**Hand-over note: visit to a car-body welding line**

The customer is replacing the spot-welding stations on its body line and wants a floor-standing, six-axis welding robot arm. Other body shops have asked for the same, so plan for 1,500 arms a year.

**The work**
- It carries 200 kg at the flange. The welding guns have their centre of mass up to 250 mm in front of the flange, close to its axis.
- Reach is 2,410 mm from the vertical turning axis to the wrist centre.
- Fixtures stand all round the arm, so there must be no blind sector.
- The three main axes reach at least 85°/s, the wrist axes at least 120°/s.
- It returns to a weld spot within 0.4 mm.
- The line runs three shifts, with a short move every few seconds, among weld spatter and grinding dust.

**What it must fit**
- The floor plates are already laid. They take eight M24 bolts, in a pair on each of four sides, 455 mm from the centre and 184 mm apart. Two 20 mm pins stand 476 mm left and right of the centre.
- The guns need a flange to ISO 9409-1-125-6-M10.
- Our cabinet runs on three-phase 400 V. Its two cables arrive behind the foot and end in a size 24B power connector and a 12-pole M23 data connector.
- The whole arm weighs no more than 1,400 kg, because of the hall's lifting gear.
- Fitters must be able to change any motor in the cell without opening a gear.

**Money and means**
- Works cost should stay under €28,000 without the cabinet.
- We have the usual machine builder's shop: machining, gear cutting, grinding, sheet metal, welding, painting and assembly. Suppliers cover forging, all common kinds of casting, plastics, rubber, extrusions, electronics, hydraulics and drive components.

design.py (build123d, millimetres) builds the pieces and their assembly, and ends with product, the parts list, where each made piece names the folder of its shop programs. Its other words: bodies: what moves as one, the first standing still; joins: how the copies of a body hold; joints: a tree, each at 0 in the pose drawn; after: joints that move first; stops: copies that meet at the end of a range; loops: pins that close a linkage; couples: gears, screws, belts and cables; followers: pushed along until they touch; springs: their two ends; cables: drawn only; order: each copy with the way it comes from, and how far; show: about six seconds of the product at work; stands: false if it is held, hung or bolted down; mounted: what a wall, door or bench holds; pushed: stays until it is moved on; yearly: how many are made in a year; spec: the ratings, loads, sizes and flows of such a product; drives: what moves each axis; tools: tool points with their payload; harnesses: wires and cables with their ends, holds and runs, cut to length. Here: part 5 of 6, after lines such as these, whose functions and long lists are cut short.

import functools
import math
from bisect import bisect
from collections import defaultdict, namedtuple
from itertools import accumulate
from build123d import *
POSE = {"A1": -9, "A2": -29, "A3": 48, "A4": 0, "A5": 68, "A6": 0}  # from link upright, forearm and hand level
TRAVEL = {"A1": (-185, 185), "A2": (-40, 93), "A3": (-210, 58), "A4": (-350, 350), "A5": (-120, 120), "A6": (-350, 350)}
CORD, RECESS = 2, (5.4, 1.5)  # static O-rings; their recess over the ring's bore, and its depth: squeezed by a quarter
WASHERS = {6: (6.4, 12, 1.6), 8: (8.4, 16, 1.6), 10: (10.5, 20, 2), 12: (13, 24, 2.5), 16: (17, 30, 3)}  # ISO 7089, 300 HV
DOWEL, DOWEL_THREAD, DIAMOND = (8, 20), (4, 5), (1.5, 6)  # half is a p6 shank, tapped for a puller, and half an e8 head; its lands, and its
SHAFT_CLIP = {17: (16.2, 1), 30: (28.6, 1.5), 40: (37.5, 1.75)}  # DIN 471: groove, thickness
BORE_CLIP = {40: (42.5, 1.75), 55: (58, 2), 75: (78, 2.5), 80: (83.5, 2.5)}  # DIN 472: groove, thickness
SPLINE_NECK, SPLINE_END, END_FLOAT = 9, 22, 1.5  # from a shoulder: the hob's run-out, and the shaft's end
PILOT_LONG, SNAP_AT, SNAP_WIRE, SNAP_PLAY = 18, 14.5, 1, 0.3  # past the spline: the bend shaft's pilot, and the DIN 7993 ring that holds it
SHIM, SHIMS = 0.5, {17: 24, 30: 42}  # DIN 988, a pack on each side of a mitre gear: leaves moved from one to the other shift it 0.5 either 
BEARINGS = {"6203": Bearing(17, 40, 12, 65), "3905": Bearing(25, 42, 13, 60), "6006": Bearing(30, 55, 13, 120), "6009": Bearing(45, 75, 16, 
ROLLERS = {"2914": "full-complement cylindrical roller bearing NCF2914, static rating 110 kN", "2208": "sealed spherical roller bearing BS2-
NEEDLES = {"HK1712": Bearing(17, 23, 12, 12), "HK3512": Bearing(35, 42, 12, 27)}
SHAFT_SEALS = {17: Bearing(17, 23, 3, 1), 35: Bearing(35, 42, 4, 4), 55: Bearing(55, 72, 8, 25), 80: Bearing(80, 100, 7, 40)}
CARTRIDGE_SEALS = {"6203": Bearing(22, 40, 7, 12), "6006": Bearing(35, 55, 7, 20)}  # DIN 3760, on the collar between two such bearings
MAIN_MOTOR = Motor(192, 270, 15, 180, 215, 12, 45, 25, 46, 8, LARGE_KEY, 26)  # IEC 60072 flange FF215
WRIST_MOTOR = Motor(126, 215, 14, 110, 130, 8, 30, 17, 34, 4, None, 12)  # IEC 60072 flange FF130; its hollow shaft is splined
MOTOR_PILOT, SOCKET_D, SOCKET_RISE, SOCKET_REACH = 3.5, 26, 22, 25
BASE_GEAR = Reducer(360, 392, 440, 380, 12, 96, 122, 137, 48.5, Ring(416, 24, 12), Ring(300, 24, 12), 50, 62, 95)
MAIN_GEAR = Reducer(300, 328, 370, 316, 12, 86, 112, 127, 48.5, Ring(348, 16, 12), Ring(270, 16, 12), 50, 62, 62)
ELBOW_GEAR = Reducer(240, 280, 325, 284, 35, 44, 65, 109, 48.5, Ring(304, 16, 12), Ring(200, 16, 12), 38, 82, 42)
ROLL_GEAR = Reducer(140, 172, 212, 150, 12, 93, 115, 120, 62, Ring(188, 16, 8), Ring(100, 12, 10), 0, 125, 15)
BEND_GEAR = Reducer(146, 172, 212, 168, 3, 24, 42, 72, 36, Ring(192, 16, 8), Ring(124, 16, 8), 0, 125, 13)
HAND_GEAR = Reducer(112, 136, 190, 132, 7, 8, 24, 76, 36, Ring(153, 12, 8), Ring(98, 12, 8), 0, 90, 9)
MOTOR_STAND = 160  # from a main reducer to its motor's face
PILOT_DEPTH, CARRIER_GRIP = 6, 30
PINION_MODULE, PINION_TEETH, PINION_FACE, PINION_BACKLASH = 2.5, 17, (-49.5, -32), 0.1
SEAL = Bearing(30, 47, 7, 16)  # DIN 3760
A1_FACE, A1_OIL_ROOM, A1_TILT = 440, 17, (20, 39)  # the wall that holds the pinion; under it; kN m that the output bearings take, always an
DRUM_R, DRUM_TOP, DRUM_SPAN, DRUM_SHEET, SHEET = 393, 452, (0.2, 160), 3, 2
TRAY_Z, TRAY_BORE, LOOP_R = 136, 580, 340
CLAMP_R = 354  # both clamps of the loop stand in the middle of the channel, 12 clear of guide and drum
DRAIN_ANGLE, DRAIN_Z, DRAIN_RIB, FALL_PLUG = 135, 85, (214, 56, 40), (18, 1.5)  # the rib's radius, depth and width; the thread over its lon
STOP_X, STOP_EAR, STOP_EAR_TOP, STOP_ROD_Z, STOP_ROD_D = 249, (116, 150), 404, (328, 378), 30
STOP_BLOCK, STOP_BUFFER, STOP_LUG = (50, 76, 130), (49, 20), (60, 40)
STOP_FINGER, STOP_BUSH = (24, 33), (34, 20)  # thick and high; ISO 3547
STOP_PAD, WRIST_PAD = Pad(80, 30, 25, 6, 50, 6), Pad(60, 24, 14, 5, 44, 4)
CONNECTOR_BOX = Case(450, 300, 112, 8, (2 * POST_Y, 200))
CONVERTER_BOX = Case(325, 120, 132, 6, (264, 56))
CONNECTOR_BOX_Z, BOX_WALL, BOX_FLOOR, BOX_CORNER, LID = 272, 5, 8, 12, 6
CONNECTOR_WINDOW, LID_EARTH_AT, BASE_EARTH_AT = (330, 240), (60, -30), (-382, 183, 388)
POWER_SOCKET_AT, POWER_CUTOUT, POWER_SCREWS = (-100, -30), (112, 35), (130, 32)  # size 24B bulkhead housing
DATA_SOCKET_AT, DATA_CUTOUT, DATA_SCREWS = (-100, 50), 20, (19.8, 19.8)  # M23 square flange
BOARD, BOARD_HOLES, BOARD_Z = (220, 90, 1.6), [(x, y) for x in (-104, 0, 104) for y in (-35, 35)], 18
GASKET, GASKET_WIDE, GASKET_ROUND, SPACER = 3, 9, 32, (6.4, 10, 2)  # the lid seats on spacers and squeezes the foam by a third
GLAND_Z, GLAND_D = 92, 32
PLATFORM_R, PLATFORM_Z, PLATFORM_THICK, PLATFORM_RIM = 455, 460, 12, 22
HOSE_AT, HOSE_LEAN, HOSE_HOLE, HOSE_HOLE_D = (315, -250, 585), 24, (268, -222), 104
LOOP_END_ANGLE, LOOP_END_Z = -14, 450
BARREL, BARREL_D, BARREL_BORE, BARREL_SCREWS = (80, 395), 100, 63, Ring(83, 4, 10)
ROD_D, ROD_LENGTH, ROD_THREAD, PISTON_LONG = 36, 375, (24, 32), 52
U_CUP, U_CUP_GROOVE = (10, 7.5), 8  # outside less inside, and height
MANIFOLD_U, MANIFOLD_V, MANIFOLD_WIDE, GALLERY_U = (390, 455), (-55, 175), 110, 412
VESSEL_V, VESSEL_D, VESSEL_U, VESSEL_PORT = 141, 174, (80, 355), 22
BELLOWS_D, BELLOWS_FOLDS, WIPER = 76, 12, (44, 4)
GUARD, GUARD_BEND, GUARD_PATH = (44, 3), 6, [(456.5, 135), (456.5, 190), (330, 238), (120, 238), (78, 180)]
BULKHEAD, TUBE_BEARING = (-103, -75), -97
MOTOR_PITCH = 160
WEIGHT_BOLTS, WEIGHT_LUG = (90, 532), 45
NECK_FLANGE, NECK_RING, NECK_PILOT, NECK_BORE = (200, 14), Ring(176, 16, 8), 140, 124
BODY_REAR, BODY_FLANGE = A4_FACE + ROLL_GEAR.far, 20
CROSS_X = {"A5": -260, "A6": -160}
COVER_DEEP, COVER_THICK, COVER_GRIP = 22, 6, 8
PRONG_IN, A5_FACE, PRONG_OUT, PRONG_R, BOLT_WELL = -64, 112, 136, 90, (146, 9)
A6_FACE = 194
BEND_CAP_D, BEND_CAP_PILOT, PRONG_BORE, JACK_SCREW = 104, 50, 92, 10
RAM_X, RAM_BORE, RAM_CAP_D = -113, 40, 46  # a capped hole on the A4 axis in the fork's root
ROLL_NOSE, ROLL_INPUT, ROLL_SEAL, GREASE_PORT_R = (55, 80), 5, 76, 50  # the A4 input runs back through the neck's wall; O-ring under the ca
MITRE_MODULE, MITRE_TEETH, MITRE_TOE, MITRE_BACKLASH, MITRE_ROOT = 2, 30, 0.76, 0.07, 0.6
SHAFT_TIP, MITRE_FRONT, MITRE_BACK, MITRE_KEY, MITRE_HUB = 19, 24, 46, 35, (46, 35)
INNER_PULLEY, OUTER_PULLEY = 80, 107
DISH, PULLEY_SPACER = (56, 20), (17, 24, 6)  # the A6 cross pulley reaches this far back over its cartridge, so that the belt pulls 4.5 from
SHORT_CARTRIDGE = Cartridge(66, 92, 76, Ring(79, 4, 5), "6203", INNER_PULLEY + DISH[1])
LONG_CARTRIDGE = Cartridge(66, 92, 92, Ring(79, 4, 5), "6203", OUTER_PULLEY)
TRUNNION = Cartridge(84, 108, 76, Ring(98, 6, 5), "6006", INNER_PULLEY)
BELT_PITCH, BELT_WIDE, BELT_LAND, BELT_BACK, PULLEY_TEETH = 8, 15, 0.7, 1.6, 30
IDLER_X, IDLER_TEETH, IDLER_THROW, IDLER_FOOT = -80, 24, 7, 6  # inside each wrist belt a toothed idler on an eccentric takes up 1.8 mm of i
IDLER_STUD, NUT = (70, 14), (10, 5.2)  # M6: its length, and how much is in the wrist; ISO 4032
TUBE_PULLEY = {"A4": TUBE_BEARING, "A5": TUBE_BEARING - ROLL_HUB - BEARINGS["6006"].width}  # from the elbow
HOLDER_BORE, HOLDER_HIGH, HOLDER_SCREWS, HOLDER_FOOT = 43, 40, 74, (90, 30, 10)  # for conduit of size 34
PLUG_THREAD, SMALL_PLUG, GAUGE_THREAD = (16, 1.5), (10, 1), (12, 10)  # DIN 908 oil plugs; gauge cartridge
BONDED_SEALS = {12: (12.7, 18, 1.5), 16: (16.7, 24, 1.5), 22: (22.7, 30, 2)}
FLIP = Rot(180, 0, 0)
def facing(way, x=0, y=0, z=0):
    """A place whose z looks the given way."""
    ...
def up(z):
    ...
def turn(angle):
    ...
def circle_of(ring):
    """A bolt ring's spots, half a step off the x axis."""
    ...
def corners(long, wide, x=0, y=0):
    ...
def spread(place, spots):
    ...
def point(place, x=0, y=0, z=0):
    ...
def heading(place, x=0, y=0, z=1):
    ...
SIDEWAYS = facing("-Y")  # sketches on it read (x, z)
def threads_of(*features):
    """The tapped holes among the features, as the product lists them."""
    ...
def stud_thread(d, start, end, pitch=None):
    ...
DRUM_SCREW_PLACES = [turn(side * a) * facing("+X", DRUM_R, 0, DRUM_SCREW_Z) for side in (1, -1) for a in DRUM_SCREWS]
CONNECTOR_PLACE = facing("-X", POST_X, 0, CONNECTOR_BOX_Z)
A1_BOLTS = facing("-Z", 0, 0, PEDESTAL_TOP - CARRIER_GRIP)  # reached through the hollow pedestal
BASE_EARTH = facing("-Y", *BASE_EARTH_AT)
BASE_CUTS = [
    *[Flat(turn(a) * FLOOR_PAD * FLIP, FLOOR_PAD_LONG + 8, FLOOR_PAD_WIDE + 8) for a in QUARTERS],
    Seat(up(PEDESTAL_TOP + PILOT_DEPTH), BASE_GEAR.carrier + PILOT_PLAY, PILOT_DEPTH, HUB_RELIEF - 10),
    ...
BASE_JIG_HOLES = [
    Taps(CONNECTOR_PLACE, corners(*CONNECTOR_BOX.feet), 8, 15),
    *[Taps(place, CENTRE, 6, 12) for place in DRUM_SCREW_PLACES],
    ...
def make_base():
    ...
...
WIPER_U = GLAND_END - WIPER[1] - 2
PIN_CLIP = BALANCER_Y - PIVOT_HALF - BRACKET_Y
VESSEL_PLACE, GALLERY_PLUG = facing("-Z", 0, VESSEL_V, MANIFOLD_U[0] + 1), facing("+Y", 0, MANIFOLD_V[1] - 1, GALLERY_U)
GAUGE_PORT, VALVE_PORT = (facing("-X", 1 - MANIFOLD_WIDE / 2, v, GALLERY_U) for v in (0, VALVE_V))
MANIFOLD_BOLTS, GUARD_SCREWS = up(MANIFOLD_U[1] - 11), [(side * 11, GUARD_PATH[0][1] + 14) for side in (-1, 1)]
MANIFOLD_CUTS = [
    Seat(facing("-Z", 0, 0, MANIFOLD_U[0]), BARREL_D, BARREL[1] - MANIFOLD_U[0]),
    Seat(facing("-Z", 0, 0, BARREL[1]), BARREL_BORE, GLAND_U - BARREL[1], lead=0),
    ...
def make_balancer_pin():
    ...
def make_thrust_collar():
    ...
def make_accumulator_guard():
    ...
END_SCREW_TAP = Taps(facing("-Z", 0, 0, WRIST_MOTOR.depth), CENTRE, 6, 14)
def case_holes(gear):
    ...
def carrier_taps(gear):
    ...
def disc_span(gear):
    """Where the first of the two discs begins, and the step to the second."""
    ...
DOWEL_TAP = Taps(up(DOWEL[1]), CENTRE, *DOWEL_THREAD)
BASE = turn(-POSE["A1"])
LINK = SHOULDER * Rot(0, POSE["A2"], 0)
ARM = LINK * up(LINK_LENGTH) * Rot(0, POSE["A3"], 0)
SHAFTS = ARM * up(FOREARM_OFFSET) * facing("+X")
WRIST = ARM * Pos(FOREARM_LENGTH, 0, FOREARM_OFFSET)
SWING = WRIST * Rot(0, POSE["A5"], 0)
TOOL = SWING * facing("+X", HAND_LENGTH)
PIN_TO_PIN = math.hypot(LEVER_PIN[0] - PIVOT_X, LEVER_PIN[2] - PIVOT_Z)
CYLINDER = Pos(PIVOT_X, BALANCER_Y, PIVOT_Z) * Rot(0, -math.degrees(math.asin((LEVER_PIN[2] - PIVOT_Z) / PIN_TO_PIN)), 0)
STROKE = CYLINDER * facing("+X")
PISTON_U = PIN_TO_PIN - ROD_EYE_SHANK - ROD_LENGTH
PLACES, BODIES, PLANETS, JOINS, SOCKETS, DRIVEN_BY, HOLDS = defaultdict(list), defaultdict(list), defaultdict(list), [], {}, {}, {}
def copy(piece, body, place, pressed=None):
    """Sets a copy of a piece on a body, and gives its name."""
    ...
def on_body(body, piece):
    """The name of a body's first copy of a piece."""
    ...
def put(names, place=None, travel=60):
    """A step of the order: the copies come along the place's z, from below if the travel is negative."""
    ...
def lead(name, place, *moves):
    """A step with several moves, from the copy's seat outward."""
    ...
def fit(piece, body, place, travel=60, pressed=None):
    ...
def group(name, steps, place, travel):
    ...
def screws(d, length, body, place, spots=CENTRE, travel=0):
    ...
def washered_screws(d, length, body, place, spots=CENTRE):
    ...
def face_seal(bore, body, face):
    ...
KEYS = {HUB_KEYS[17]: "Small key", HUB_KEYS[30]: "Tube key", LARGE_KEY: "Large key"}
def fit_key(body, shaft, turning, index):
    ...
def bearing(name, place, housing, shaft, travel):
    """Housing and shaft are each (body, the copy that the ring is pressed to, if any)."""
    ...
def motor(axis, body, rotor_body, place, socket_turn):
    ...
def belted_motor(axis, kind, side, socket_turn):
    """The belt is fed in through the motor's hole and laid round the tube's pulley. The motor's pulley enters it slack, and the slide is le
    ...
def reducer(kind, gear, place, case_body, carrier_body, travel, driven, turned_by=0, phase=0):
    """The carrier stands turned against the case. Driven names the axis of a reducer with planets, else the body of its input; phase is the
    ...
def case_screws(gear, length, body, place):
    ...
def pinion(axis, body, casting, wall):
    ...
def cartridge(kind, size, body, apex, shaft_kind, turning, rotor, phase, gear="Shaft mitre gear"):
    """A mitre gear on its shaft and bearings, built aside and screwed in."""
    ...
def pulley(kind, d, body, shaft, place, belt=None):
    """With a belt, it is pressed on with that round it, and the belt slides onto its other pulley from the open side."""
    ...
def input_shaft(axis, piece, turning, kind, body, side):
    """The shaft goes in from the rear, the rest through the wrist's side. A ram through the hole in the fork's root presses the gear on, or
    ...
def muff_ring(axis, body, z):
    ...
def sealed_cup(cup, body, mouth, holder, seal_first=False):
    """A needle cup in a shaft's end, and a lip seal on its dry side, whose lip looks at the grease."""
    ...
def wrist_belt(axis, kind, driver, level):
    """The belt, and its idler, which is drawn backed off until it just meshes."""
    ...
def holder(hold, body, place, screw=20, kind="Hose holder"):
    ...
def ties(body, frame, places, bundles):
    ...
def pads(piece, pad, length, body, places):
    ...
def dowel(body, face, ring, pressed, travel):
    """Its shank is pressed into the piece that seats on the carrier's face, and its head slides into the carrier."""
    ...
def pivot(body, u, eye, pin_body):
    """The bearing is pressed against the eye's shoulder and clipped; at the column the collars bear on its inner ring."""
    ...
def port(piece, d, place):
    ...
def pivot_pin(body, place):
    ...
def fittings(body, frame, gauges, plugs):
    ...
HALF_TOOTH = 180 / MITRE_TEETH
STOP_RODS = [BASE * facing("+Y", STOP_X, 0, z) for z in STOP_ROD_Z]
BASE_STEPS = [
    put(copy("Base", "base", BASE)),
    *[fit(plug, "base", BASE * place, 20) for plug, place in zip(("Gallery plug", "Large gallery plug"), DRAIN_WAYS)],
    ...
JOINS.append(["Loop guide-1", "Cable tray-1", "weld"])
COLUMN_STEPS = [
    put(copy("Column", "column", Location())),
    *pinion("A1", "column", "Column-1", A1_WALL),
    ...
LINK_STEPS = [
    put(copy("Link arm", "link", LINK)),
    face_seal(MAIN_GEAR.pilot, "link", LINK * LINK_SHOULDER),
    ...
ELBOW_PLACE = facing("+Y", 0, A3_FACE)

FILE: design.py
FOREARM_STEPS = [
    put(copy("Forearm", "arm", ARM)),
    *pinion("A3", "arm", "Forearm-1", ARM * A3_WALL),
    *holder("arm", "arm", ARM * ARM_HOLDER, kind="Small hose holder"),
    *ties("arm", ARM, ARM_TIES, {"back": 31, "crest": 31, "flank": 25}),
    *fittings("arm", ARM, [ARM_GAUGE], [ARM_PLUG]),
    *pads("Elbow buffer", STOP_PAD, 16, "arm", [ARM * place for place in A3_BUFFERS]),
    face_seal(ELBOW_GEAR.pilot, "arm", ARM * ELBOW_FACE),
    reducer("Elbow", ELBOW_GEAR, ARM * ELBOW_PLACE, "arm", "link", -150, "A3", -POSE["A3"], POSE["A3"] - 90),
    case_screws(ELBOW_GEAR, 45, "arm", ARM * ELBOW_PLACE),
    bearing("6009", SHAFTS * up(TUBE_BEARING), ("arm", None), ("outer tube", "Outer tube-1"), -120),
    fit("Bore circlip 75", "arm", SHAFTS * up(TUBE_BEARING) * FLIP, 120),
    fit("Outer tube", "outer tube", SHAFTS, 620),
    fit_key("outer tube", SHAFTS, OUTER_TUBE, 0),
    fit("Roll pulley", "outer tube", SHAFTS * up(TUBE_PULLEY["A4"]) * FLIP, 110, "Outer tube-1"),
    bearing("6006", SHAFTS * up(TUBE_PULLEY["A5"]), ("outer tube", None), ("middle tube", "Middle tube-1"), -90),
    fit("Bore circlip 55", "outer tube", SHAFTS * up(TUBE_PULLEY["A5"]) * FLIP, 90),
    *group("middle tube", [put(copy("Middle tube", "middle tube", SHAFTS)), fit("Large muff", "middle tube", SHAFTS, 60, "Middle tube-1"), muff_ring("A5", "middle tube", MUFF_SEAL)], SHAFTS, 720),
    fit_key("middle tube", SHAFTS, MIDDLE_TUBE, 0),
    *pulley("Sleeve", 30, "middle tube", "Middle tube", SHAFTS * up(TUBE_PULLEY["A5"]) * FLIP),
]

BEND_PLACE, HAND_PLACE = facing("-Y", 0, A5_FACE), SWING * facing("-X", A6_FACE)
HAND_STEPS = [
    put(copy("Swing housing", "swing", SWING)),
    bearing("2914", SWING * SWING_BACK * up(-SWING_SUNK) * FLIP, ("swing", "Swing housing-1"), ("wrist", None), -40),
    fit(f"Shaft seal {SWING_SEAL.bore}", "swing", SWING * SWING_BACK * up(-SWING_SEAL.width), 40, "Swing housing-1"),
    *cartridge("Long cartridge", LONG_CARTRIDGE, "swing", SWING * facing("+X"), "Flange shaft", gear_shaft(LONG_CARTRIDGE, HAND_INPUT), "flange shaft", -HALF_TOOTH),
    face_seal(HAND_GEAR.pilot, "swing", SWING * HAND_FACE),
    reducer("Hand", HAND_GEAR, HAND_PLACE, "swing", "flange", -80, "flange shaft", phase=HALF_TOOTH),
    case_screws(HAND_GEAR, 25, "swing", HAND_PLACE),
    *group("tool flange", [put(copy("Tool flange", "flange", TOOL)), dowel("flange", HAND_PLACE * FLIP, HAND_GEAR.carrier_ring, "Tool flange-1", -30)], TOOL, 60),
    screws(8, 25, "flange", TOOL * FLANGE_CUTS[0].at, FLANGE_CUTS[0].spots),
    face_seal(BEND_GEAR.pilot, "swing", SWING * SWING_FACE),
    reducer("Bend", BEND_GEAR, SWING * BEND_PLACE, "swing", "wrist", -80, "bend shaft", POSE["A5"]),
    case_screws(BEND_GEAR, 35, "swing", SWING * BEND_PLACE),
    *fittings("swing", SWING, [SWING_GAUGE], BEND_PLUGS),
    *[fit("Small oil plug", "swing", SWING * place, 30) for place in HAND_PLUGS],
]

BEND_AXIS = WRIST * SIDEWAYS
NECK_STEPS = [
    put(copy("Wrist neck", "arm", WRIST)),
    dowel("arm", WRIST * ROLL_PLACE * FLIP, ROLL_GEAR.carrier_ring, "Wrist neck-1", -120),
    fit(f"Shaft seal {ROLL_NOSE[0]}", "arm", WRIST * ROLL_PLACE * up(-RECESS[1]) * FLIP, -120, "Wrist neck-1"),
    face_seal(ROLL_SEAL, "arm", WRIST * ROLL_PLACE),
]
WRIST_STEPS = [
    put(copy("Wrist body", "wrist", WRIST)),
    bearing("6203", SHAFTS * up(APEX["A6"] - MITRE_BACK) * FLIP, ("wrist", "Wrist body-1"), ("inner shaft", "Solid input shaft-1"), 160),
    fit("Bore circlip 40", "wrist", SHAFTS * up(APEX["A6"] - MITRE_BACK - BEARINGS["6203"].width) * FLIP, 160),
    bearing("6006", SHAFTS * up(APEX["A5"] - MITRE_BACK) * FLIP, ("wrist", None), ("middle tube", "Hollow input shaft-1"), 60),
    fit("Bore circlip 55", "wrist", SHAFTS * up(APEX["A5"] - MITRE_BACK - BEARINGS["6006"].width) * FLIP),
    *input_shaft("A5", "Hollow input shaft", HOLLOW_INPUT, "Tube", "middle tube", 1),
    *input_shaft("A6", "Solid input shaft", SOLID_INPUT, "Shaft", "inner shaft", -1),
    fit("Small sealing cap", "wrist", WRIST * RAM_HOLE, 30, "Wrist body-1"),
    *sealed_cup("HK1712", "middle tube", SHAFTS * up(WRIST_END["A5"]) * FLIP, "Hollow input shaft-1"),
    face_seal(ROLL_GEAR.pilot, "wrist", WRIST * BODY_FACE),
    *group("roll reducer", [reducer("Roll", ROLL_GEAR, WRIST * ROLL_PLACE, "wrist", "arm", -40, "outer tube"), *sealed_cup("HK3512", "outer tube", WRIST * ROLL_PLACE * up(ROLL_GEAR.length - 1), "Roll reducer input-1", True)], SHAFTS, -140),
    case_screws(ROLL_GEAR, 25, "wrist", WRIST * ROLL_PLACE),
    *washered_screws(8, 40, "wrist", WRIST * facing("+X", BODY_REAR + BODY_FLANGE), FRONT_BOLTS),
    *group("neck", NECK_STEPS, SHAFTS, -170),
    *washered_screws(10, 35, "arm", WRIST * ROLL_BOLTS, circle_of(ROLL_GEAR.carrier_ring)),
    fit("Small muff", "inner shaft", SHAFTS, -130),
    *pads("Wrist buffer", WRIST_PAD, 12, "wrist", [WRIST * place for place in A5_BUFFERS]),
    *group("hand", HAND_STEPS, SHAFTS, 240),
    fit("Bend cap", "wrist", WRIST * BEND_BOLTS, 40, "Wrist body-1"),
    fit("Cap set screw", "wrist", WRIST * BEND_BOLTS * JACK_TAP.at, 20),
    dowel("wrist", WRIST * BEND_PLACE * FLIP, BEND_GEAR.carrier_ring, "Wrist body-1", 40),
    *washered_screws(8, 30, "wrist", WRIST * BEND_BOLTS, circle_of(BEND_GEAR.carrier_ring)),
    *cartridge("Trunnion", TRUNNION, "wrist", BEND_AXIS, "Bend sleeve", BEND_SLEEVE, "bend sleeve", -POSE["A5"], "Tube mitre gear"),
    *pulley("Sleeve", 30, "bend sleeve", "Bend sleeve", SWING * SIDEWAYS * up(INNER_PULLEY)),
    *group("bend shaft", [put(copy("Bend shaft", "bend shaft", BEND_AXIS)), fit("Snap ring", "bend shaft", BEND_AXIS * up(BEND_SNAP), -20)], BEND_AXIS, 230),
    *sealed_cup("HK1712", "bend sleeve", BEND_AXIS * up(SLEEVE_END), "Bend sleeve-1"),
    *cartridge("Short cartridge", SHORT_CARTRIDGE, "wrist", WRIST * CROSS["A6"], "Short cross shaft", gear_shaft(SHORT_CARTRIDGE), "A6 cross shaft", HALF_TOOTH),
    *cartridge("Long cartridge", LONG_CARTRIDGE, "wrist", WRIST * CROSS["A5"], "Long cross shaft", gear_shaft(LONG_CARTRIDGE), "A5 cross shaft", HALF_TOOTH),
    fit("Idler stud", "wrist", WRIST * IDLER_SEAT * up(IDLER_STUD[0] - IDLER_STUD[1])),
    *wrist_belt("A6", "Short", "Dished", INNER_PULLEY),
    fit("Shaft circlip 17", "bend shaft", BEND_AXIS * up(OUTER_PULLEY + PULLEY_BOSS) * FLIP, -60),
    fit_key("bend shaft", BEND_AXIS, BEND_SHAFT, 0),
    *pulley("Bend", 17, "bend shaft", "Bend shaft", BEND_AXIS * up(OUTER_PULLEY)),
    fit("Washer M6", "wrist", WRIST * IDLER_SEATS["A5"] * up(-WASHERS[6][2])),
    *wrist_belt("A5", "Long", "Cross", OUTER_PULLEY),
    fit("Wrist cover", "wrist", WRIST * CASE_PLACE),
    screws(6, 20, "wrist", WRIST * CASE_PLACE * up(COVER_GRIP), cover_screws()),
    fit("Sealing cap", "wrist", WRIST * WRIST_CAP, 30, "Wrist body-1"),
    *fittings("wrist", WRIST, BODY_GAUGES, BODY_PLUGS + ROLL_PLUGS),
]
JOINS.append(["Snap ring-1", "Bend shaft-1", "snap"])

ARM_STEPS = [
    *FOREARM_STEPS,
    *group("wrist", WRIST_STEPS, SHAFTS, 120),
    # The neck's barrel stands over these bolts, so a ring spanner turns them from the side.
    *[lead(copy(piece, "arm", WRIST * NECK_BOLTS * Pos(*spot, z)), SHAFTS, (0, 0, lift), (*spot, 0)) for spot in circle_of(NECK_RING) for piece, z, lift in (("Washer M8", 0, 10), ("Neck bolt", WASHERS[8][2], 31))],
    *group("inner shaft", [put(copy("Inner shaft", "inner shaft", SHAFTS)), muff_ring("A6", "inner shaft", ARM_SHOULDER["A6"] + END_FLOAT / 2)], SHAFTS, -780),
    fit("Sealing cap", "arm", ARM * SIDE_CAP, 30, "Forearm-1"),
    *belted_motor("A4", "Long", -1, 225),
    *belted_motor("A5", "Short", 1, 275),
    *motor("A6", "arm", "inner shaft", ARM * WRIST_MOTORS["A6"], 225),
]

ROD = STROKE * up(PISTON_U)
BALANCER_STEPS = [
    put(copy("Manifold", "cylinder", STROKE)),
    *group("gland", [put(copy("Rod gland", "cylinder", STROKE, "Manifold-1")), fit("Rod seal", "cylinder", STROKE * up(ROD_SEAL_U) * FLIP), fit("Rod wiper", "cylinder", STROKE * up(WIPER_U + WIPER[1]) * FLIP, -20), fit(f"O-ring {GLAND_SEAL}", "cylinder", STROKE * up(GLAND_SEAL_U))], STROKE, -90),
    fit("Rod bellows", "cylinder", STROKE * up(MANIFOLD_U[1]), 40, "Rod gland-1"),
    fit("Piston rod", "rod", ROD, -260),
    fit("Piston", "rod", ROD, -60),
    fit("Piston seal", "rod", ROD * up(-(PISTON_LONG + U_CUP[1]) / 2), -40),
    fit("O-ring 64", "cylinder", STROKE * up(BARREL[1] - RECESS[1] / 2), -300),
    fit("Cylinder barrel", "cylinder", STROKE, -300),
    screws(10, 70, "cylinder", STROKE * MANIFOLD_BOLTS, circle_of(BARREL_SCREWS)),
    put(copy("Cylinder eye", "cylinder", CYLINDER), STROKE, -40),
    screws(10, 35, "cylinder", CYLINDER * EYE_BOLTS, circle_of(BARREL_SCREWS)),
    put(copy("Rod eye", "rod", CYLINDER * Pos(PIN_TO_PIN, 0)), STROKE, 60),
    *pivot("cylinder", 0, "Cylinder eye-1", "column"),
    *pivot("rod", PIN_TO_PIN, "Rod eye-1", "link"),
    *port("Accumulator", VESSEL_PORT, VESSEL_PLACE),
    *port("Pressure gauge", 12, GAUGE_PORT),
    *port("Fill valve", 12, VALVE_PORT),
    *port("Pressure plug", PLUG_THREAD[0], GALLERY_PLUG),
    put(copy("Accumulator guard", "cylinder", CYLINDER), CYLINDER, 120),
    screws(6, 12, "cylinder", STROKE * up(MANIFOLD_U[1] + GUARD[1]), GUARD_SCREWS),
]

CONNECTOR_LID, CONVERTER_LID = BASE * CONNECTOR_PLACE * up(CONNECTOR_BOX.deep), CONVERTER_PLACE * up(CONVERTER_BOX.deep + SPACER[2])
POWER_SOCKET, DATA_SOCKET = spread(CONNECTOR_LID * up(LID), (POWER_SOCKET_AT, DATA_SOCKET_AT))
LID_EARTH = CONNECTOR_LID * Pos(*LID_EARTH_AT) * FLIP
SOCKET_STEPS = [
    put(copy("Connector lid", "base", CONNECTOR_LID)),
    *washered_screws(6, 8, "base", LID_EARTH),
    fit("Power socket", "base", POWER_SOCKET),
    screws(4, 10, "base", POWER_SOCKET * up(4), corners(*POWER_SCREWS)),
    fit("Data socket", "base", DATA_SOCKET),
    screws(3, 8, "base", DATA_SOCKET * up(3), corners(*DATA_SCREWS)),
]

ORDER = [
    *BASE_STEPS,
    *group("column", COLUMN_STEPS, Location(), 200),
    screws(12, 50, "base", BASE * A1_BOLTS, circle_of(BASE_GEAR.carrier_ring)),
    *motor("A1", "column", "A1 rotor", A1_WALL * up(MOTOR_STAND), 0),
    *group("link", LINK_STEPS, SIDEWAYS, 300),
    screws(12, 50, "column", A2_WALL * up(CARRIER_GRIP), circle_of(MAIN_GEAR.carrier_ring)),
    *motor("A2", "column", "A2 rotor", A2_WALL * up(MOTOR_STAND), 180),
    *group("arm", ARM_STEPS, SIDEWAYS, -150),
    *washered_screws(12, 45, "link", LINK * ELBOW_BOLTS, circle_of(ELBOW_GEAR.carrier_ring)),
    *motor("A3", "arm", "A3 rotor", ARM * A3_WALL * up(MOTOR_STAND), 225),
    put(copy("Counterweight", "arm", ARM), SHAFTS, -260),
    *washered_screws(16, 70, "arm", ARM * WEIGHT_SEAT, corners(*WEIGHT_BOLTS)),
    {"group": "balancer", "steps": BALANCER_STEPS},
    {**put("@balancer", SIDEWAYS, 250), "turn": {"at": point(CYLINDER), "axis": [0, 1, 0], "angle": 10}},
    *pivot_pin("column", PIVOT_HEAD),
    *pivot_pin("link", LINK * LEVER_HEAD),
    fit("Shaft circlip 40", "column", PIVOT_HEAD * up(PIN_CLIP) * FLIP),
    *holder("column", "column", HOSE_HOLDER),  # after the balancer, whose rod eye swings in past this place
    fit("Converter box", "column", CONVERTER_PLACE),
    screws(6, 16, "column", CONVERTER_PLACE * up(BOX_FLOOR - 1), corners(*CONVERTER_BOX.feet)),
    fit("Cable gland", "column", CONVERTER_PLACE * GLAND_PLACE, 30),
    fit("Converter board", "column", CONVERTER_PLACE * up(BOARD_Z), 140),
    screws(3, 8, "column", CONVERTER_PLACE * up(BOARD_Z + BOARD[2]), BOARD_HOLES),
    *[put(copy(f"{side} drum cover", "base", BASE), BASE * turn(angle) * facing("+X"), 400) for side, angle in (("Left", 70), ("Right", -70))],
    *[screws(6, 12, "base", BASE * place * up(DRUM_SHEET), travel=80) for place in DRUM_SCREW_PLACES],
    fit("Connector box", "base", BASE * CONNECTOR_PLACE),
    screws(8, 20, "base", BASE * CONNECTOR_PLACE * up(BOX_FLOOR - 1), corners(*CONNECTOR_BOX.feet)),
    *group("connector lid", SOCKET_STEPS, CONNECTOR_LID, 60),
    screws(6, 16, "base", CONNECTOR_LID * up(LID), lid_screws(CONNECTOR_BOX)),
    fit("Converter gasket", "column", CONVERTER_LID * up(-SPACER[2])),
    put([copy("Lid spacer", "column", place) for place in spread(CONVERTER_LID * up(-SPACER[2]), lid_screws(CONVERTER_BOX))], CONVERTER_LID),
    fit("Converter lid", "column", CONVERTER_LID),
    screws(6, 16, "column", CONVERTER_LID * up(LID), lid_screws(CONVERTER_BOX)),
]


def hinge(name, on, moves, place, **more):
    return {"name": name, "type": "hinge", "on": on, "moves": moves, "at": point(place), "axis": heading(place), **more}


AXES = [("A1", "base", "column", A1_WALL), ("A2", "column", "link", A2_WALL), ("A3", "link", "arm", ARM * ELBOW_PLACE), ("A4", "arm", "wrist", WRIST * ROLL_PLACE), ("A5", "wrist", "swing", WRIST * facing("+Y")), ("A6", "swing", "flange", TOOL)]
# A spindle is listed on the link that its gears count against. The A1 rotor runs in the column, the A3 rotor and the rear ends of the middle tube and inner shaft in the forearm, the bend sleeve in the wrist body
SPINDLES = [
    ("A1 rotor", "base", A1_WALL),
    ("A2 rotor", "column", A2_WALL),
    ("A3 rotor", "link", ARM * A3_WALL),
    *[(body, "column", crank * FLIP) for body, _, crank in PLANETS["A2"]],
    *[(body, on, crank) for axis, on in (("A1", "base"), ("A3", "link")) for body, _, crank in PLANETS[axis]],
    ("outer tube", "arm", SHAFTS),
    ("A4 rotor", "arm", ARM * WRIST_MOTORS["A4"] * FLIP),
    ("bend shaft", "wrist", BEND_AXIS),
    ("A5 cross shaft", "wrist", WRIST * CROSS["A5"]),
    ("middle tube", "wrist", WRIST * facing("-X", CROSS_X["A5"])),
    ("A5 rotor", "arm", ARM * WRIST_MOTORS["A5"]),
    ("flange shaft", "swing", SWING * facing("+X")),
    ("bend sleeve", "swing", BEND_AXIS),
    ("A6 cross shaft", "wrist", WRIST * CROSS["A6"]),
    ("inner shaft", "wrist", WRIST * facing("-X", CROSS_X["A6"])),
    *[(f"{axis} idler", "wrist", WRIST * seat * Pos(IDLER_THROW, 0)) for axis, seat in IDLER_SEATS.items()],
]
STOP_TRAVEL = STOP_EAR[0] - STOP_BUFFER[1] - STOP_BLOCK[1] / 2
JOINTS = [
    *[hinge(*axis, range=[end - POSE[axis[0]] for end in TRAVEL[axis[0]]]) for axis in AXES],
    *[hinge(name, on, name, place) for name, on, place in SPINDLES],
    hinge("balancer swing", "column", "cylinder", CYLINDER * facing("+Y"), range=[-28, 4]),
    {"name": "balancer stroke", "type": "slide", "on": "cylinder", "moves": "rod", "at": point(ROD), "axis": heading(ROD), "range": [-48, 200]},
    {"name": "trailing stop", "type": "slide", "on": "base", "moves": "trailing stop", "at": point(STOP_RODS[0]), "axis": heading(STOP_RODS[0]), "range": [-STOP_TRAVEL, STOP_TRAVEL]},
]


def main_stage(axis, gear, case):
    """The pinion turns three planets, whose cranks roll the discs round the pins of the case."""
    (first, planet, _), *others = PLANETS[axis]
    rotor, sun = f"{axis} rotor", f"Input pinion-{axis[1]}"
    return [
        {"follows": first, "drive": axis, "ratio": gear.pins, "between": [planet, case], "unit": True},
        {"follows": rotor, "drive": first, "ratio": -gear.planet / PINION_TEETH, "between": [sun, planet]},
        *[{"follows": body, "drive": rotor, "ratio": -PINION_TEETH / gear.planet, "between": [name, sun]} for body, name, _ in others],
    ]


def belted(follows, drive, belt):
    return {"follows": follows, "drive": drive, "between": [on_body(body, "pulley") for body in (follows, drive)], "belt": belt}


def mitred(follows, drive):
    return {"follows": follows, "drive": drive, "ratio": -1, "between": [on_body(body, "mitre gear") for body in (follows, drive)]}


COUPLES = [
    *main_stage("A1", BASE_GEAR, "Base reducer case-1"),
    *main_stage("A2", MAIN_GEAR, "Main reducer case-1"),
    *main_stage("A3", ELBOW_GEAR, "Elbow reducer case-1"),
    {"follows": "outer tube", "drive": "A4", "ratio": ROLL_GEAR.pins, "between": ["Roll reducer input-1", "Roll reducer case-1"], "unit": True},
    belted("A4 rotor", "outer tube", "Short belt-2"),
    {"follows": "bend shaft", "drive": "A5", "ratio": -BEND_GEAR.pins, "between": ["Bend reducer input-1", "Bend reducer case-1"], "unit": True},
    *[belted(body, "bend shaft", "Long belt-1") for body in ("A5 cross shaft", "A5 idler")],
    mitred("middle tube", "A5 cross shaft"),
    belted("A5 rotor", "middle tube", "Short belt-3"),
    {"follows": "flange shaft", "drive": "A6", "ratio": 1 - HAND_GEAR.pins, "between": ["Hand reducer input-1", "Hand reducer carrier-1"], "unit": True},
    mitred("bend sleeve", "flange shaft"),
    *[belted(body, "bend sleeve", "Short belt-1") for body in ("A6 cross shaft", "A6 idler")],
    mitred("inner shaft", "A6 cross shaft"),
]
# Rated is what holds without end, standing or creeping: 27 N m through a main reducer at 86 per cent, 11 N m through belts, gears and reducer at 80, capped by the reducer's rating.
# At full speed a motor gives 55 to 58 per cent of that without end; a fast move under full load lasts a second or two, and draws on the peak.
# Weight and 200 kg at 250 beyond the flange ask 3800 of A2 with its balancer, 3200 of A3 and 920 of A4 and A5. Speeds are those of 3000 rpm.
RATINGS = {"A1": (4200, 11000, 97), "A2": (4200, 11000, 97), "A3": (3700, 9300, 97), "A4": (1100, 2700, 144), "A5": (1100, 2700, 144), "A6": (600, 1500, 200)}
COUPLED = {"A5": {"with": "A4"}, "A6": {"with": "A4"}}  # the A6 motor turns with A5 as well

# ================================================================ wiring
DATA_PINS = ("+24V", "GND", "TX_P", "TX_N", "RX_P", "RX_N")


def resolver_pins(axis):
    return (f"SIN_P_{axis}", f"SIN_N_{axis}", f"COS_P_{axis}", f"COS_N_{axis}", f"TEMP_{axis}", "GND", "EXC_P", "EXC_N")


def round_drum(start, end, z):
    """Points on the circle that the A1 loop rolls on."""
    count = math.ceil(abs(end - start) / 25)
    return [point(turn(start + k * (end - start) / count), CLAMP_R, 0, z) for k in range(count + 1)]


def led(frame, *spots):
    return [point(frame, *spot) for spot in spots]


# The cabinet holds the supplies with their fuses, the servo amplifiers and the stop circuit, which cuts the drives and drops the brakes.
# Power socket: for each axis 3 x 400 V from its amplifier (A1 to A3 17 A, A4 to A6 8 A; 2.6 times that for a second), earth, and 24 V 1 A for its brake, in one screened cable to its motor.
# Data socket: 24 V 0.6 A and two RS-422 pairs, in one screened cable to the converter board, which makes 12 V and 3.3 V.
# Converter board J1 to J6: excitation, sine, cosine and the winding's temperature sensor, in one screened cable to each motor.
# The screens are clamped all round: in the M23 shells, on the power socket's frame, and in the EMC gland of the converter box.
# The power socket's modules: poles 1 to 12 (40 A) take A1 to A3, 13 to 24 (16 A) A4 to A6, 25 to 36 (10 A) the brakes.
ENDS = {
    "power": {"on": "Power socket-1", "by": "heavy-duty 36", "amps": 40, "at": point(POWER_SOCKET, z=-12), "out": heading(POWER_SOCKET, z=-1), "row": heading(POWER_SOCKET, 1, 0, 0)},
    "data": {"on": "Data socket-1", "by": "M23 12", "at": point(DATA_SOCKET, z=-12), "out": heading(DATA_SOCKET, z=-1)},
    "converter": {"board": "Converter board-1", "ref": "J7", "fitted_in_place": True},
}
SIGNAL_COLOURS = ("white", "brown", "green", "yellow", "grey", "pink", "blue", "red")  # DIN 47100 pairs
MOTOR_PINS = {"U": 1, "V": 2, "PE": 3, "BRAKE_P": 4, "BRAKE_N": 5, "W": 6}  # M23 power insert, 5 + PE: the third contact leads and is bonded to the shell
CABLES = [{"kind": "6x0.25 screened robot cable", "d": 6.1, "from": "data", "to": "converter", "cores": [[net, str(k), str(k), colour, 0.6 if k < 3 else 0.05] for k, (net, colour) in enumerate(zip(DATA_PINS, SIGNAL_COLOURS), 1)]}]
for number, axis in enumerate(POSE, 1):
    for (socket, foot), end, poles in zip(SOCKETS[axis], ("motor", "resolver"), (6, 12)):
        ENDS[f"{axis} {end}"] = {"on": socket, "by": f"M23 {poles}", "at": point(foot, SOCKET_REACH, 0, SOCKET_RISE), "out": heading(foot, 1, 0, 0), "keyed": "numbered sleeve and the length of its branch"}
    ENDS[f"{axis} input"] = {"board": "Converter board-1", "ref": f"J{number}", "fitted_in_place": True, "keyed": "numbered sleeve"}
    section, across, amps = (4, 13.5, 17) if number <= 3 else (1.5, 10, 8)
    leads = (("U", "black", amps), ("V", "brown", amps), ("W", "grey", amps), ("PE", "green-yellow", 0), ("BRAKE_P", "red 1 mm2", 1), ("BRAKE_N", "blue 1 mm2", 1))
    CABLES += [
        {"kind": f"6x{section} screened robot cable", "d": across, "from": "power", "to": f"{axis} motor", "cores": [[f"{net}_{axis}", str(4 * number - 4 + k if k <= 4 else 2 * number + 18 + k), str(MOTOR_PINS[net]), colour, load] for k, (net, colour, load) in enumerate(leads, 1)]},
        {"kind": "8x0.14 screened robot cable", "d": 5.4, "from": f"{axis} input", "to": f"{axis} resolver", "cores": [[net, str(k), str(k), colour, 0.05] for k, (net, colour) in enumerate(zip(resolver_pins(axis), SIGNAL_COLOURS), 1)]},
    ]
HOLDS["gland"] = {"by": "Cable gland-1", "at": point(CONVERTER_PLACE * GLAND_PLACE, z=10), "along": heading(CONVERTER_PLACE * GLAND_PLACE, z=-1)}
HOLDS["box"] = {"at": point(BASE, -326, -134, 262), "along": heading(BASE, 4, -5, -1)}
HOLDS["riser"] = {"at": [*HOSE_HOLE, PLATFORM_Z + 10], "along": [0, 0, 1]}
LOOP_BEND, LOOP_LOW, LOOP_HIGH = 92, TRAY_Z + 26, LOOP_END_Z - HOLDER_HIGH
BRANCHES = {"A1": (300, 330), "A2": (350, 325), "A3": (450, 450), "A4": (310, 325), "A5": (148, 151), "A6": (195, 185)}  # to motor and resolver
BRANCH_WAYS = {"A1": ("tub", [[-190, 90, 700]]), "A2": ("cheek", []), "A3": ("crest", led(ARM, (-140, 80, 295), (-160, 180, 190))), **dict.fromkeys(WRIST_MOTORS, ("flank", []))}
RUNS = [
    ["power", 139, "box"],
    ["data", 137, "box"],
    {"via": ["box", 438, *round_drum(230, 255, LOOP_LOW + 25), "tray"], "cover": "spiral"},
    # The A1 loop, 37.3 across, is squeezed in a clamp at each end, and rolls in the channel between guide and drum.
    {"via": ["tray", 2140, *round_drum(-55, LOOP_BEND, LOOP_LOW), point(turn(LOOP_BEND + 21), CLAMP_R, 0, (LOOP_LOW + LOOP_HIGH) / 2), *round_drum(LOOP_BEND, 5, LOOP_HIGH), "loop"], "cover": "spiral"},
    {"via": ["loop", 174, "riser"], "cover": "spiral"},
    {"via": ["riser", 130, "column"], "cover": "spiral"},
    {"via": ["column", 850, point(SHOULDER, 0, -265), "link"], "cover": "conduit 34"},
    {"via": ["link", 930, *led(LINK, (-48, -290, 836), (-70, -290, 1000), (30, -290, 1100), (160, -300, 1060), (230, -315, 930)), "arm"], "cover": "spiral"},
    {"via": ["riser", 155, "deck", 190, "gland"], "cover": "braid"},
    ["gland", 130, "converter"],
    *[["gland", length, f"{axis} input"] for axis, length in zip(POSE, (305, 275, 245, 230, 170, 140))],
    {"via": ["deck", 470, [45, -161, 620], [-60, -125, 630], "tub", 430, [-130, 120, 630], [-15, 175, 645], "cheek"], "cover": "braid"},
    {"via": ["arm", 400, *led(ARM, (295, -160, 135), (285, -85, 185), (210, -30, 218)), "back", 160, "crest", 330, "flank"], "cover": "braid"},
    *[[hold, length, *way, f"{axis} {end}"] for axis, (hold, way) in BRANCH_WAYS.items() for end, length in zip(("motor", "resolver"), BRANCHES[axis])],
]
# Lid and base have their own earth screws. Column and forearm are earthed by their motors' bare flanges; only sheathed, screened cables pass the link arm.
EARTH_LEADS = {
    "name": "Earth leads",
    "after": "Connector box-1",
    "ends": {
        "socket": {"on": "Power socket-1", "by": "ferrule", "at": point(POWER_SOCKET, 48, 0, -12), "out": heading(POWER_SOCKET, z=-1)},
        "lid": {"on": "Screw M6x8-1", "by": "ring M6", "at": point(LID_EARTH), "out": heading(LID_EARTH, 0, -1, 0), "row": heading(LID_EARTH)},
        "base": {"on": "Screw M6x12-1", "by": "ring M6", "at": point(BASE * BASE_EARTH), "out": [0, 0, -1], "row": heading(BASE * BASE_EARTH)},
    },
    "runs": [["socket", 150, "lid"], ["socket", 360, "base"]],
    "wires": [["PE", "socket.1", f"{end}.1", "4 mm2 flex green-yellow"] for end in ("lid", "base")],  # both in one twin ferrule
}

# ================================================================ pieces
ORANGE, BLACK = "#ee7428 paint", "#1c1d20 paint"
IRON, ALLOY, SHAFT_STEEL, GEAR_STEEL = "ductile iron", "aluminium A356", "alloy steel 42CrMo4", "case-hardening steel 16MnCr5"  # the foundry delivers A356 solution-treated and aged to T6, and the link arm in iron of grade 600-3
MADE = [
    ("Base", IRON, ORANGE, threads_of(*BASE_CUTS, *BASE_JIG_HOLES)),
    ("Column", IRON, ORANGE, threads_of(*COLUMN_CUTS, *COLUMN_JIG_HOLES)),
    ("Link arm", IRON, ORANGE, threads_of(*LINK_CUTS)),
    ("Forearm", ALLOY, ORANGE, threads_of(*FOREARM_CUTS, *FOREARM_JIG_HOLES)),
    ("Counterweight", "cast iron", BLACK, threads_of(*WEIGHT_CUTS, WEIGHT_EYE)),
    ("Wrist neck", ALLOY, ORANGE, []),
    ("Wrist body", ALLOY, ORANGE, threads_of(*BODY_CUTS, *BODY_JIG_HOLES)),
    ("Wrist cover", ALLOY, ORANGE, []),
    ("Swing housing", ALLOY, ORANGE, threads_of(*SWING_CUTS)),
    ("Connector box", ALLOY, BLACK, threads_of(*CONNECTOR_BOX_CUTS)),
    ("Converter box", ALLOY, BLACK, threads_of(*CONVERTER_BOX_CUTS)),
    ("Cylinder eye", IRON, BLACK, []),
    ("Rod eye", IRON, BLACK, threads_of(*ROD_EYE_CUTS)),
    *[(name, "steel DC01", BLACK, []) for name in ("Left drum cover", "Right drum cover", "Cable tray", "Loop guide", "Shoulder ring", "Accumulator guard")],
    ("Converter lid", "mild steel S235", BLACK, []),
    ("Connector lid", "mild steel S235", BLACK, threads_of(*SOCKET_TAPS)),
    ("Link cover", "mild steel S235", BLACK, threads_of(*LINK_COVER_TAPS)),
    ("Converter gasket", "foam", "black rubber", []),
    ("Converter board", "FR4", "green", []),
    ("Bend cap", "aluminium 6061-T6", ORANGE, threads_of(JACK_TAP)),
    ("Tool flange", SHAFT_STEEL, "bright steel", threads_of(*FLANGE_CUTS)),
    ("Gauge cartridge", "free-cutting steel 11SMnPb30", ORANGE, stud_thread(GAUGE_THREAD[0], 0, -GAUGE_THREAD[1])),
    *[(name, GEAR_STEEL, "ground steel", []) for name in ("Input pinion", "Hollow input shaft", "Solid input shaft", "Bend shaft")],
    ("Balancer pin", GEAR_STEEL, "blackened steel", []),
    ("Thrust collar", "phosphor bronze", BLACK, []),
    ("Stop rod", SHAFT_STEEL, "chrome", []),
    *[(name, SHAFT_STEEL, "bright steel", []) for name in ("Outer tube", "Middle tube", "Inner shaft", "Large muff", "Small muff", "Long motor pulley", "Short motor pulley")],
    *[(name, SHAFT_STEEL, "ground steel", []) for name in ("Bend sleeve", "Long cross shaft", "Short cross shaft", "Flange shaft")],
    *[(name, "steel C45", "bright steel", []) for name in ("Cross pulley", "Dished pulley", "Bend pulley", "Sleeve pulley", "Roll pulley", "Long cartridge", "Short cartridge", "Trunnion", "Trailing stop", "Idler pulley", "Idler eccentric")],
    ("Manifold", "structural steel S355", BLACK, threads_of(*MANIFOLD_CUTS)),
    ("Cylinder barrel", "structural steel S355", BLACK, threads_of(*BARREL_TAPS)),
    ("Piston", "cast iron", "cast iron", threads_of(PISTON_TAP)),
    ("Piston rod", SHAFT_STEEL, "chrome", stud_thread(ROD_THREAD[0], 0, -ROD_THREAD[1]) + stud_thread(ROD_THREAD[0], ROD_LENGTH, ROD_LENGTH + ROD_THREAD[1])),
    ("Rod gland", "phosphor bronze", "bronze", []),
    ("Motor slide", "mild steel S235", BLACK, threads_of(*SLIDE_TAPS)),
]
PIECES = {name: {"folder": name.lower().replace(" ", "_"), "material": material, "finish": finish, "threads": threads} for name, material, finish, threads in MADE}


def buy(piece, sold_as, material, finish, grams, **more):
    PIECES[piece] = {"bought": sold_as, "material": material, "finish": finish, "grams": round(grams) or grams, **more}


for kind, size, rating in (("Main motor", MAIN_MOTOR, "27 N m and 17 A at standstill, 4.9 kW at"), ("Wrist motor", WRIST_MOTOR, "11 N m and 8 A at standstill, 1.9 kW at")):
    for part, material, finish, share in (("housing", "aluminium", BLACK, 0.25), ("stator", "steel", "copper", 0.39), ("rotor", "steel", "bright steel", 0.22), ("brake", "steel", "blackened steel", 0.09), ("resolver", "steel", "brass", 0.01), ("bearing", "bearing steel", "ground steel", 0.015), ("socket", "zinc", "nickel", 0.005)):
        buy(f"{kind} {part}", f"AC servo motor {rating} 3000 rpm, 400 V, with 24 V holding brake and resolver", material, finish, 1000 * size.kg * share)
PIECES["Wrist motor rotor"]["threads"] = threads_of(END_SCREW_TAP)
for kind, gear, axis, paint in (("Base", BASE_GEAR, "A1", BLACK), ("Main", MAIN_GEAR, "A2", BLACK), ("Elbow", ELBOW_GEAR, "A3", ORANGE), ("Roll", ROLL_GEAR, "A4", ORANGE), ("Bend", BEND_GEAR, "A5", ORANGE), ("Hand", HAND_GEAR, "A6", "bright steel")):
    unit = f"cycloidal reducer {gear.flange}, {gear.pins * (gear.planet / PINION_TEETH or 1):.0f} to 1, {RATINGS[axis][0]} N m, with output bearings" + " for a tilt of {} kN m, {} for a moment".format(*A1_TILT) * (gear is BASE_GEAR)
    buy(f"{kind} reducer case", unit, "alloy steel", paint, 300 * gear.kg, threads=threads_of(*case_holes(gear)))
    buy(f"{kind} reducer carrier", unit, "alloy steel", "grey steel", 380 * gear.kg, threads=threads_of(carrier_taps(gear)))
    buy(f"{kind} reducer disc", unit, "bearing steel", "ground steel", gear.carrier**2 * disc_span(gear)[1] / 220)
    buy(f"{kind} reducer bearing", unit, "bearing steel", "ground steel", 2.5 * gear.carrier)
    buy(f"{kind} reducer seal", unit, "rubber NBR", "black rubber", gear.carrier / 14)
    if gear.planet:
        buy(f"{kind} reducer planet", unit, "alloy steel", "ground steel", 22 * gear.planet)
    else:
        buy(f"{kind} reducer input", unit, "alloy steel", "ground steel", gear.room**2 * gear.length / 400)
for name, size in BEARINGS.items():
    for ring, share in (("outer", 0.6), ("inner", 0.4)):
        buy(f"Bearing {name} {ring} ring", ROLLERS.get(name, f"sealed ball bearing {name}-2RS") + ", {} x {} x {}".format(*size), "bearing steel", "ground steel", share * size.grams)
for name, size in NEEDLES.items():
    buy(f"Needle cup {name}", f"drawn cup needle bearing {name}, {size.bore} x {size.d} x {size.width}", "bearing steel", "ground steel", size.grams)
for kind, standard, sizes in (("Shaft", "DIN 471", SHAFT_CLIP), ("Bore", "DIN 472", BORE_CLIP)):
    for d, (_, thick) in sizes.items():
        buy(f"{kind} circlip {d}", f"{kind.lower()} circlip {standard} {d} x {thick}", "spring steel", "blackened steel", d * thick / 12, flexible=True)
for kind, sizes in (("Shaft", SHAFT_SEALS), ("Cartridge", CARTRIDGE_SEALS)):
    for size in sizes.values():
        buy(f"{kind} seal {size.bore}", "rotary shaft seal {} x {} x {}, nbr".format(*size), "rubber NBR", "black rubber", size.grams)
for kind, bore, grams in (("Shaft", 17, 220), ("Tube", 30, 210)):
    buy(f"{kind} mitre gear", f"mitre gear module {MITRE_MODULE}, {MITRE_TEETH} teeth, case-hardened, flanks crowned and ground to DIN 3965 grade 6, in matched pairs, bore ground to {bore} H6, with keyway", GEAR_STEEL, "ground steel", grams)
for d, size in BONDED_SEALS.items():
    buy(f"Bonded seal M{d}", "bonded seal {} x {} x {}, steel washer with nbr lip".format(*size), "steel", "zinc steel", d / 6)
for bore, d in SHIMS.items():
    buy(f"Shim {bore}", f"shim washer pack DIN 988 {bore} x {d} x {SHIM}, in leaves of 0.1", "steel", "bright steel", d / 18)
for key, name in KEYS.items():
    buy(name, f"parallel key DIN 6885 A {key.width} x {key.height} x {key.length}", "steel C45", "bright steel", key.width * key.height * key.length / 135)
for kind, apart in (("Short", MOTOR_PITCH), ("Long", -CROSS_X["A5"])):
    buy(f"{kind} belt", f"timing belt round-tooth {BELT_PITCH} mm, {BELT_WIDE} wide, endless, {2 * apart + PULLEY_TEETH * BELT_PITCH} long", "rubber", "black rubber", apart / 4, flexible=True)
PAINTED_OVER = ("Screw M12x45", "Screw M16x70", "Screw M8x30", "Screw M8x40", "Screw M6x20")
PIECES.update({name: {"bought": name.replace("Screw", "ISO4762"), "material": "steel", "finish": ORANGE if name in PAINTED_OVER else "blackened steel"} for name in PLACES if name.startswith("Screw")})
PIECES.update({name: {"bought": f"{name.replace('O-ring', 'ORING')}x{CORD}"} for name in PLACES if name.startswith("O-ring")})
PIECES.update({f"Washer M{d}": {"bought": f"ISO7089 M{d}", "material": "steel", "finish": ORANGE if d > 6 else "zinc steel"} for d in WASHERS})
PIECES.update({"Neck bolt": {"bought": "ISO4017 M8x30", "material": "steel", "finish": ORANGE}, "Nut M6": {"bought": "ISO4032 M6"}, "Idler stud": {"bought": f"ROD M6x{IDLER_STUD[0]}"}, "Cap set screw": {"bought": f"ISO4026 M{JACK_SCREW}x10", "material": "steel", "finish": ORANGE}})
buy("Dowel", "diamond locating pin {} x {}, hardened, shank p6 with inside thread M{}, head e8".format(*DOWEL, DOWEL_THREAD[0]), "steel", "ground steel", 6, threads=threads_of(DOWEL_TAP))
buy("Snap ring", f"round wire snap ring DIN 7993 B {INPUT_PILOT}, wire {SNAP_WIRE}", "spring steel", "blackened steel", 0.2, flexible=True)
for kind, bore in (("Rod", ROD_D), ("Piston", BARREL_BORE - U_CUP[0])):
    buy(f"{kind} seal", f"hydraulic {kind.lower()} seal {bore} x {bore + U_CUP[0]} x {U_CUP[1]}, u-cup of polyurethane rubber, 400 bar", "rubber", "blue", bore / 9)
buy("Lid spacer", "steel spacer washer 6.4 x 10 x 2", "steel", "zinc steel", 1)
buy("Pulley spacer", "steel spacer ring {} x {} x {}".format(*PULLEY_SPACER), "steel", "bright steel", 11)
buy("Grommet", "rubber grommet for a 104 hole in a 12 wall", "rubber", "black rubber", 30)
buy("Drain plug", "oil drain plug with valve and cap, taper thread M16x1.5; a screw-on hose opens it", "steel", "zinc steel", 95, threads=stud_thread(PLUG_THREAD[0], 0, -10, PLUG_THREAD[1]))
buy("Stop bush", "wrapped composite bush {} x {} x {}".format(STOP_ROD_D, *STOP_BUSH), "bronze", "bronze", 30)
buy("Large gallery plug", "taper screw plug DIN906 M18x1.5, steel, hexagon socket 8", "steel", "zinc steel", 17, threads=stud_thread(FALL_PLUG[0], 0, -10, FALL_PLUG[1]))
buy("Gallery plug", "taper screw plug DIN906 M16x1.5, steel, hexagon socket 8", "steel", "zinc steel", 13, threads=stud_thread(PLUG_THREAD[0], 0, -10, PLUG_THREAD[1]))
buy("Pinion seal", "rotary shaft seal 30 x 47 x 7, type A, nbr", "rubber NBR", "black rubber", SEAL.grams)
buy("Stop buffer", "hollow buffer of polyurethane rubber, 92 Shore A, {} x {}, bore {}".format(*STOP_BUFFER, STOP_ROD_D - 1), "rubber", "black rubber", 30)

for name, pad in (("Shoulder buffer", STOP_PAD), ("Elbow buffer", STOP_PAD), ("Wrist buffer", WRIST_PAD)):
    buy(name, "stop pad of polyurethane rubber, 92 Shore A, {} x {} x {}, with two steel seats for M{}".format(*pad), "rubber", "black rubber", pad.long * pad.wide * pad.high / 800)
buy("Oil plug", "screw plug DIN908 M16x1.5, steel, hexagon socket 8, with captive seal", "steel", "zinc steel", 24, threads=stud_thread(PLUG_THREAD[0], 0, -12, PLUG_THREAD[1]))
buy("Sealing cap", "flanged sealing cap for a 70 bore", "rubber NBR", "black rubber", 30)
buy("Small sealing cap", f"flanged sealing cap for a {RAM_BORE} bore", "rubber NBR", "black rubber", 10)
buy("Small oil plug", "screw plug DIN908 M10x1, steel, hexagon socket 5, with captive seal", "steel", "zinc steel", 7, threads=stud_thread(SMALL_PLUG[0], 0, -8, SMALL_PLUG[1]))
buy("Hose holder", "hinged conduit clamp, size 34", "PA6", "black plastic", 70)
buy("Small hose holder", "hinged conduit clamp, size 25", "PA6", "black plastic", 60)
buy("Loop clamp", "hinged cable clamp with rubber liner, 37", "PA6", "black plastic", 70)
buy("Tie mount", "screw-on cable tie mount M6", "PA6", "black plastic", 5)
buy("Accumulator", "diaphragm accumulator 3.5 l, 250 bar, nitrogen, with burst disc, M22x1.5", "steel", BLACK, 11500, threads=stud_thread(VESSEL_PORT, 0, -14, 1.5))
buy("Pressure gauge", "back entry pressure gauge 63, 250 bar, M12x1.5", "steel", BLACK, 200, threads=stud_thread(12, 0, -12, 1.5))
buy("Fill valve", "hydraulic fill and test coupling M12x1.5, 400 bar", "steel", "zinc steel", 70, threads=stud_thread(12, 0, -12, 1.5))
buy("Rod bellows", "rod bellows 36 x 76 with two cuffs, 12 folds, 55 to 310 long", "rubber NBR", "black rubber", 60)
buy("Rod wiper", "hydraulic rod wiper seal {} x {} x {} of polyurethane rubber".format(ROD_D, *WIPER), "rubber", "blue", 2)
buy("Pressure plug", "hydraulic blanking plug M16x1.5, 400 bar, collar 24, hexagon socket 8", "steel", "zinc steel", 32, threads=stud_thread(PLUG_THREAD[0], 0, -14, PLUG_THREAD[1]))
buy("Cable gland", "brass EMC cable gland M32x1.5 with split insert and screen contacts for seven cables", "brass", "nickel", 95, threads=stud_thread(GLAND_D, 0, -9, 1.5))
buy("Power socket", "heavy-duty bulkhead connector, size 24B, with six modules: 3 x 4 poles 40 A 830 V, 2 x 6 poles 16 A 500 V, 12 poles 10 A 250 V", "aluminium", "grey paint", 380)
buy("Data socket", "M23 flange connector, 12 poles", "brass", "nickel", 60)

if __name__ == "__main__":

    def placed(piece, shape):
        return [place * shape for place in PLACES[piece]]

    assembly = Compound(children=[
        *placed("Base", make_base()),  # Base
        *placed("Column", make_column()),  # Column
        *placed("Link arm", make_link_arm()),  # Link arm
        *placed("Forearm", make_forearm()),  # Forearm
        *placed("Counterweight", make_counterweight()),  # Counterweight
        *placed("Wrist neck", make_wrist_neck()),  # Wrist neck
        *placed("Wrist body", make_wrist_body()),  # Wrist body
        *placed("Swing housing", make_swing_housing()),  # Swing housing
        *placed("Connector box", make_connector_box()),  # Connector box
        *placed("Converter box", make_converter_box()),  # Converter box
        *placed("Cylinder eye", make_cylinder_eye()),  # Cylinder eye
        *placed("Rod eye", make_rod_eye()),  # Rod eye
        *placed("Left drum cover", make_left_drum_cover()),  # Left drum cover
        *placed("Right drum cover", make_right_drum_cover()),  # Right drum cover
        *placed("Cable tray", make_cable_tray()),  # Cable tray
        *placed("Loop guide", make_loop_guide()),  # Loop guide
        *placed("Shoulder ring", make_shoulder_ring()),  # Shoulder ring
        *placed("Accumulator guard", make_accumulator_guard()),  # Accumulator guard
        *placed("Converter lid", make_converter_lid()),  # Converter lid
        *placed("Connector lid", make_connector_lid()),  # Connector lid
        *placed("Link cover", make_link_cover()),  # Link cover
        *placed("Wrist cover", make_wrist_cover()),  # Wrist cover
        *placed("Converter gasket", make_converter_gasket()),  # Converter gasket
        *placed("Converter board", make_converter_board()),  # Converter board
        *placed("Bend cap", make_bend_cap()),  # Bend cap
        *placed("Tool flange", make_tool_flange()),  # Tool flange
        *placed("Gauge cartridge", make_gauge_cartridge()),  # Gauge cartridge
        *placed("Input pinion", make_input_pinion()),  # Input pinion
        *placed("Shaft mitre gear", mitre_gear(17)),  # Shaft mitre gear
        *placed("Tube mitre gear", mitre_gear(30)),  # Tube mitre gear
        *placed("Balancer pin", make_balancer_pin()),  # Balancer pin
        *placed("Thrust collar", make_thrust_collar()),  # Thrust collar
        *placed("Outer tube", make_outer_tube()),  # Outer tube
        *placed("Middle tube", make_middle_tube()),  # Middle tube
        *placed("Inner shaft", make_inner_shaft()),  # Inner shaft
        *placed("Bend shaft", make_bend_shaft()),  # Bend shaft
        *placed("Bend sleeve", make_bend_sleeve()),  # Bend sleeve
        *placed("Long cross shaft", make_long_cross_shaft()),  # Long cross shaft
        *placed("Short cross shaft", make_short_cross_shaft()),  # Short cross shaft
        *placed("Flange shaft", make_flange_shaft()),  # Flange shaft
        *placed("Long motor pulley", make_long_motor_pulley()),  # Long motor pulley
        *placed("Short motor pulley", make_short_motor_pulley()),  # Short motor pulley
        *placed("Cross pulley", make_cross_pulley()),  # Cross pulley
        *placed("Dished pulley", make_dished_pulley()),  # Dished pulley
        *placed("Bend pulley", make_bend_pulley()),  # Bend pulley
        *placed("Sleeve pulley", make_sleeve_pulley()),  # Sleeve pulley
        *placed("Roll pulley", make_roll_pulley()),  # Roll pulley
        *placed("Long cartridge", make_long_cartridge()),  # Long cartridge
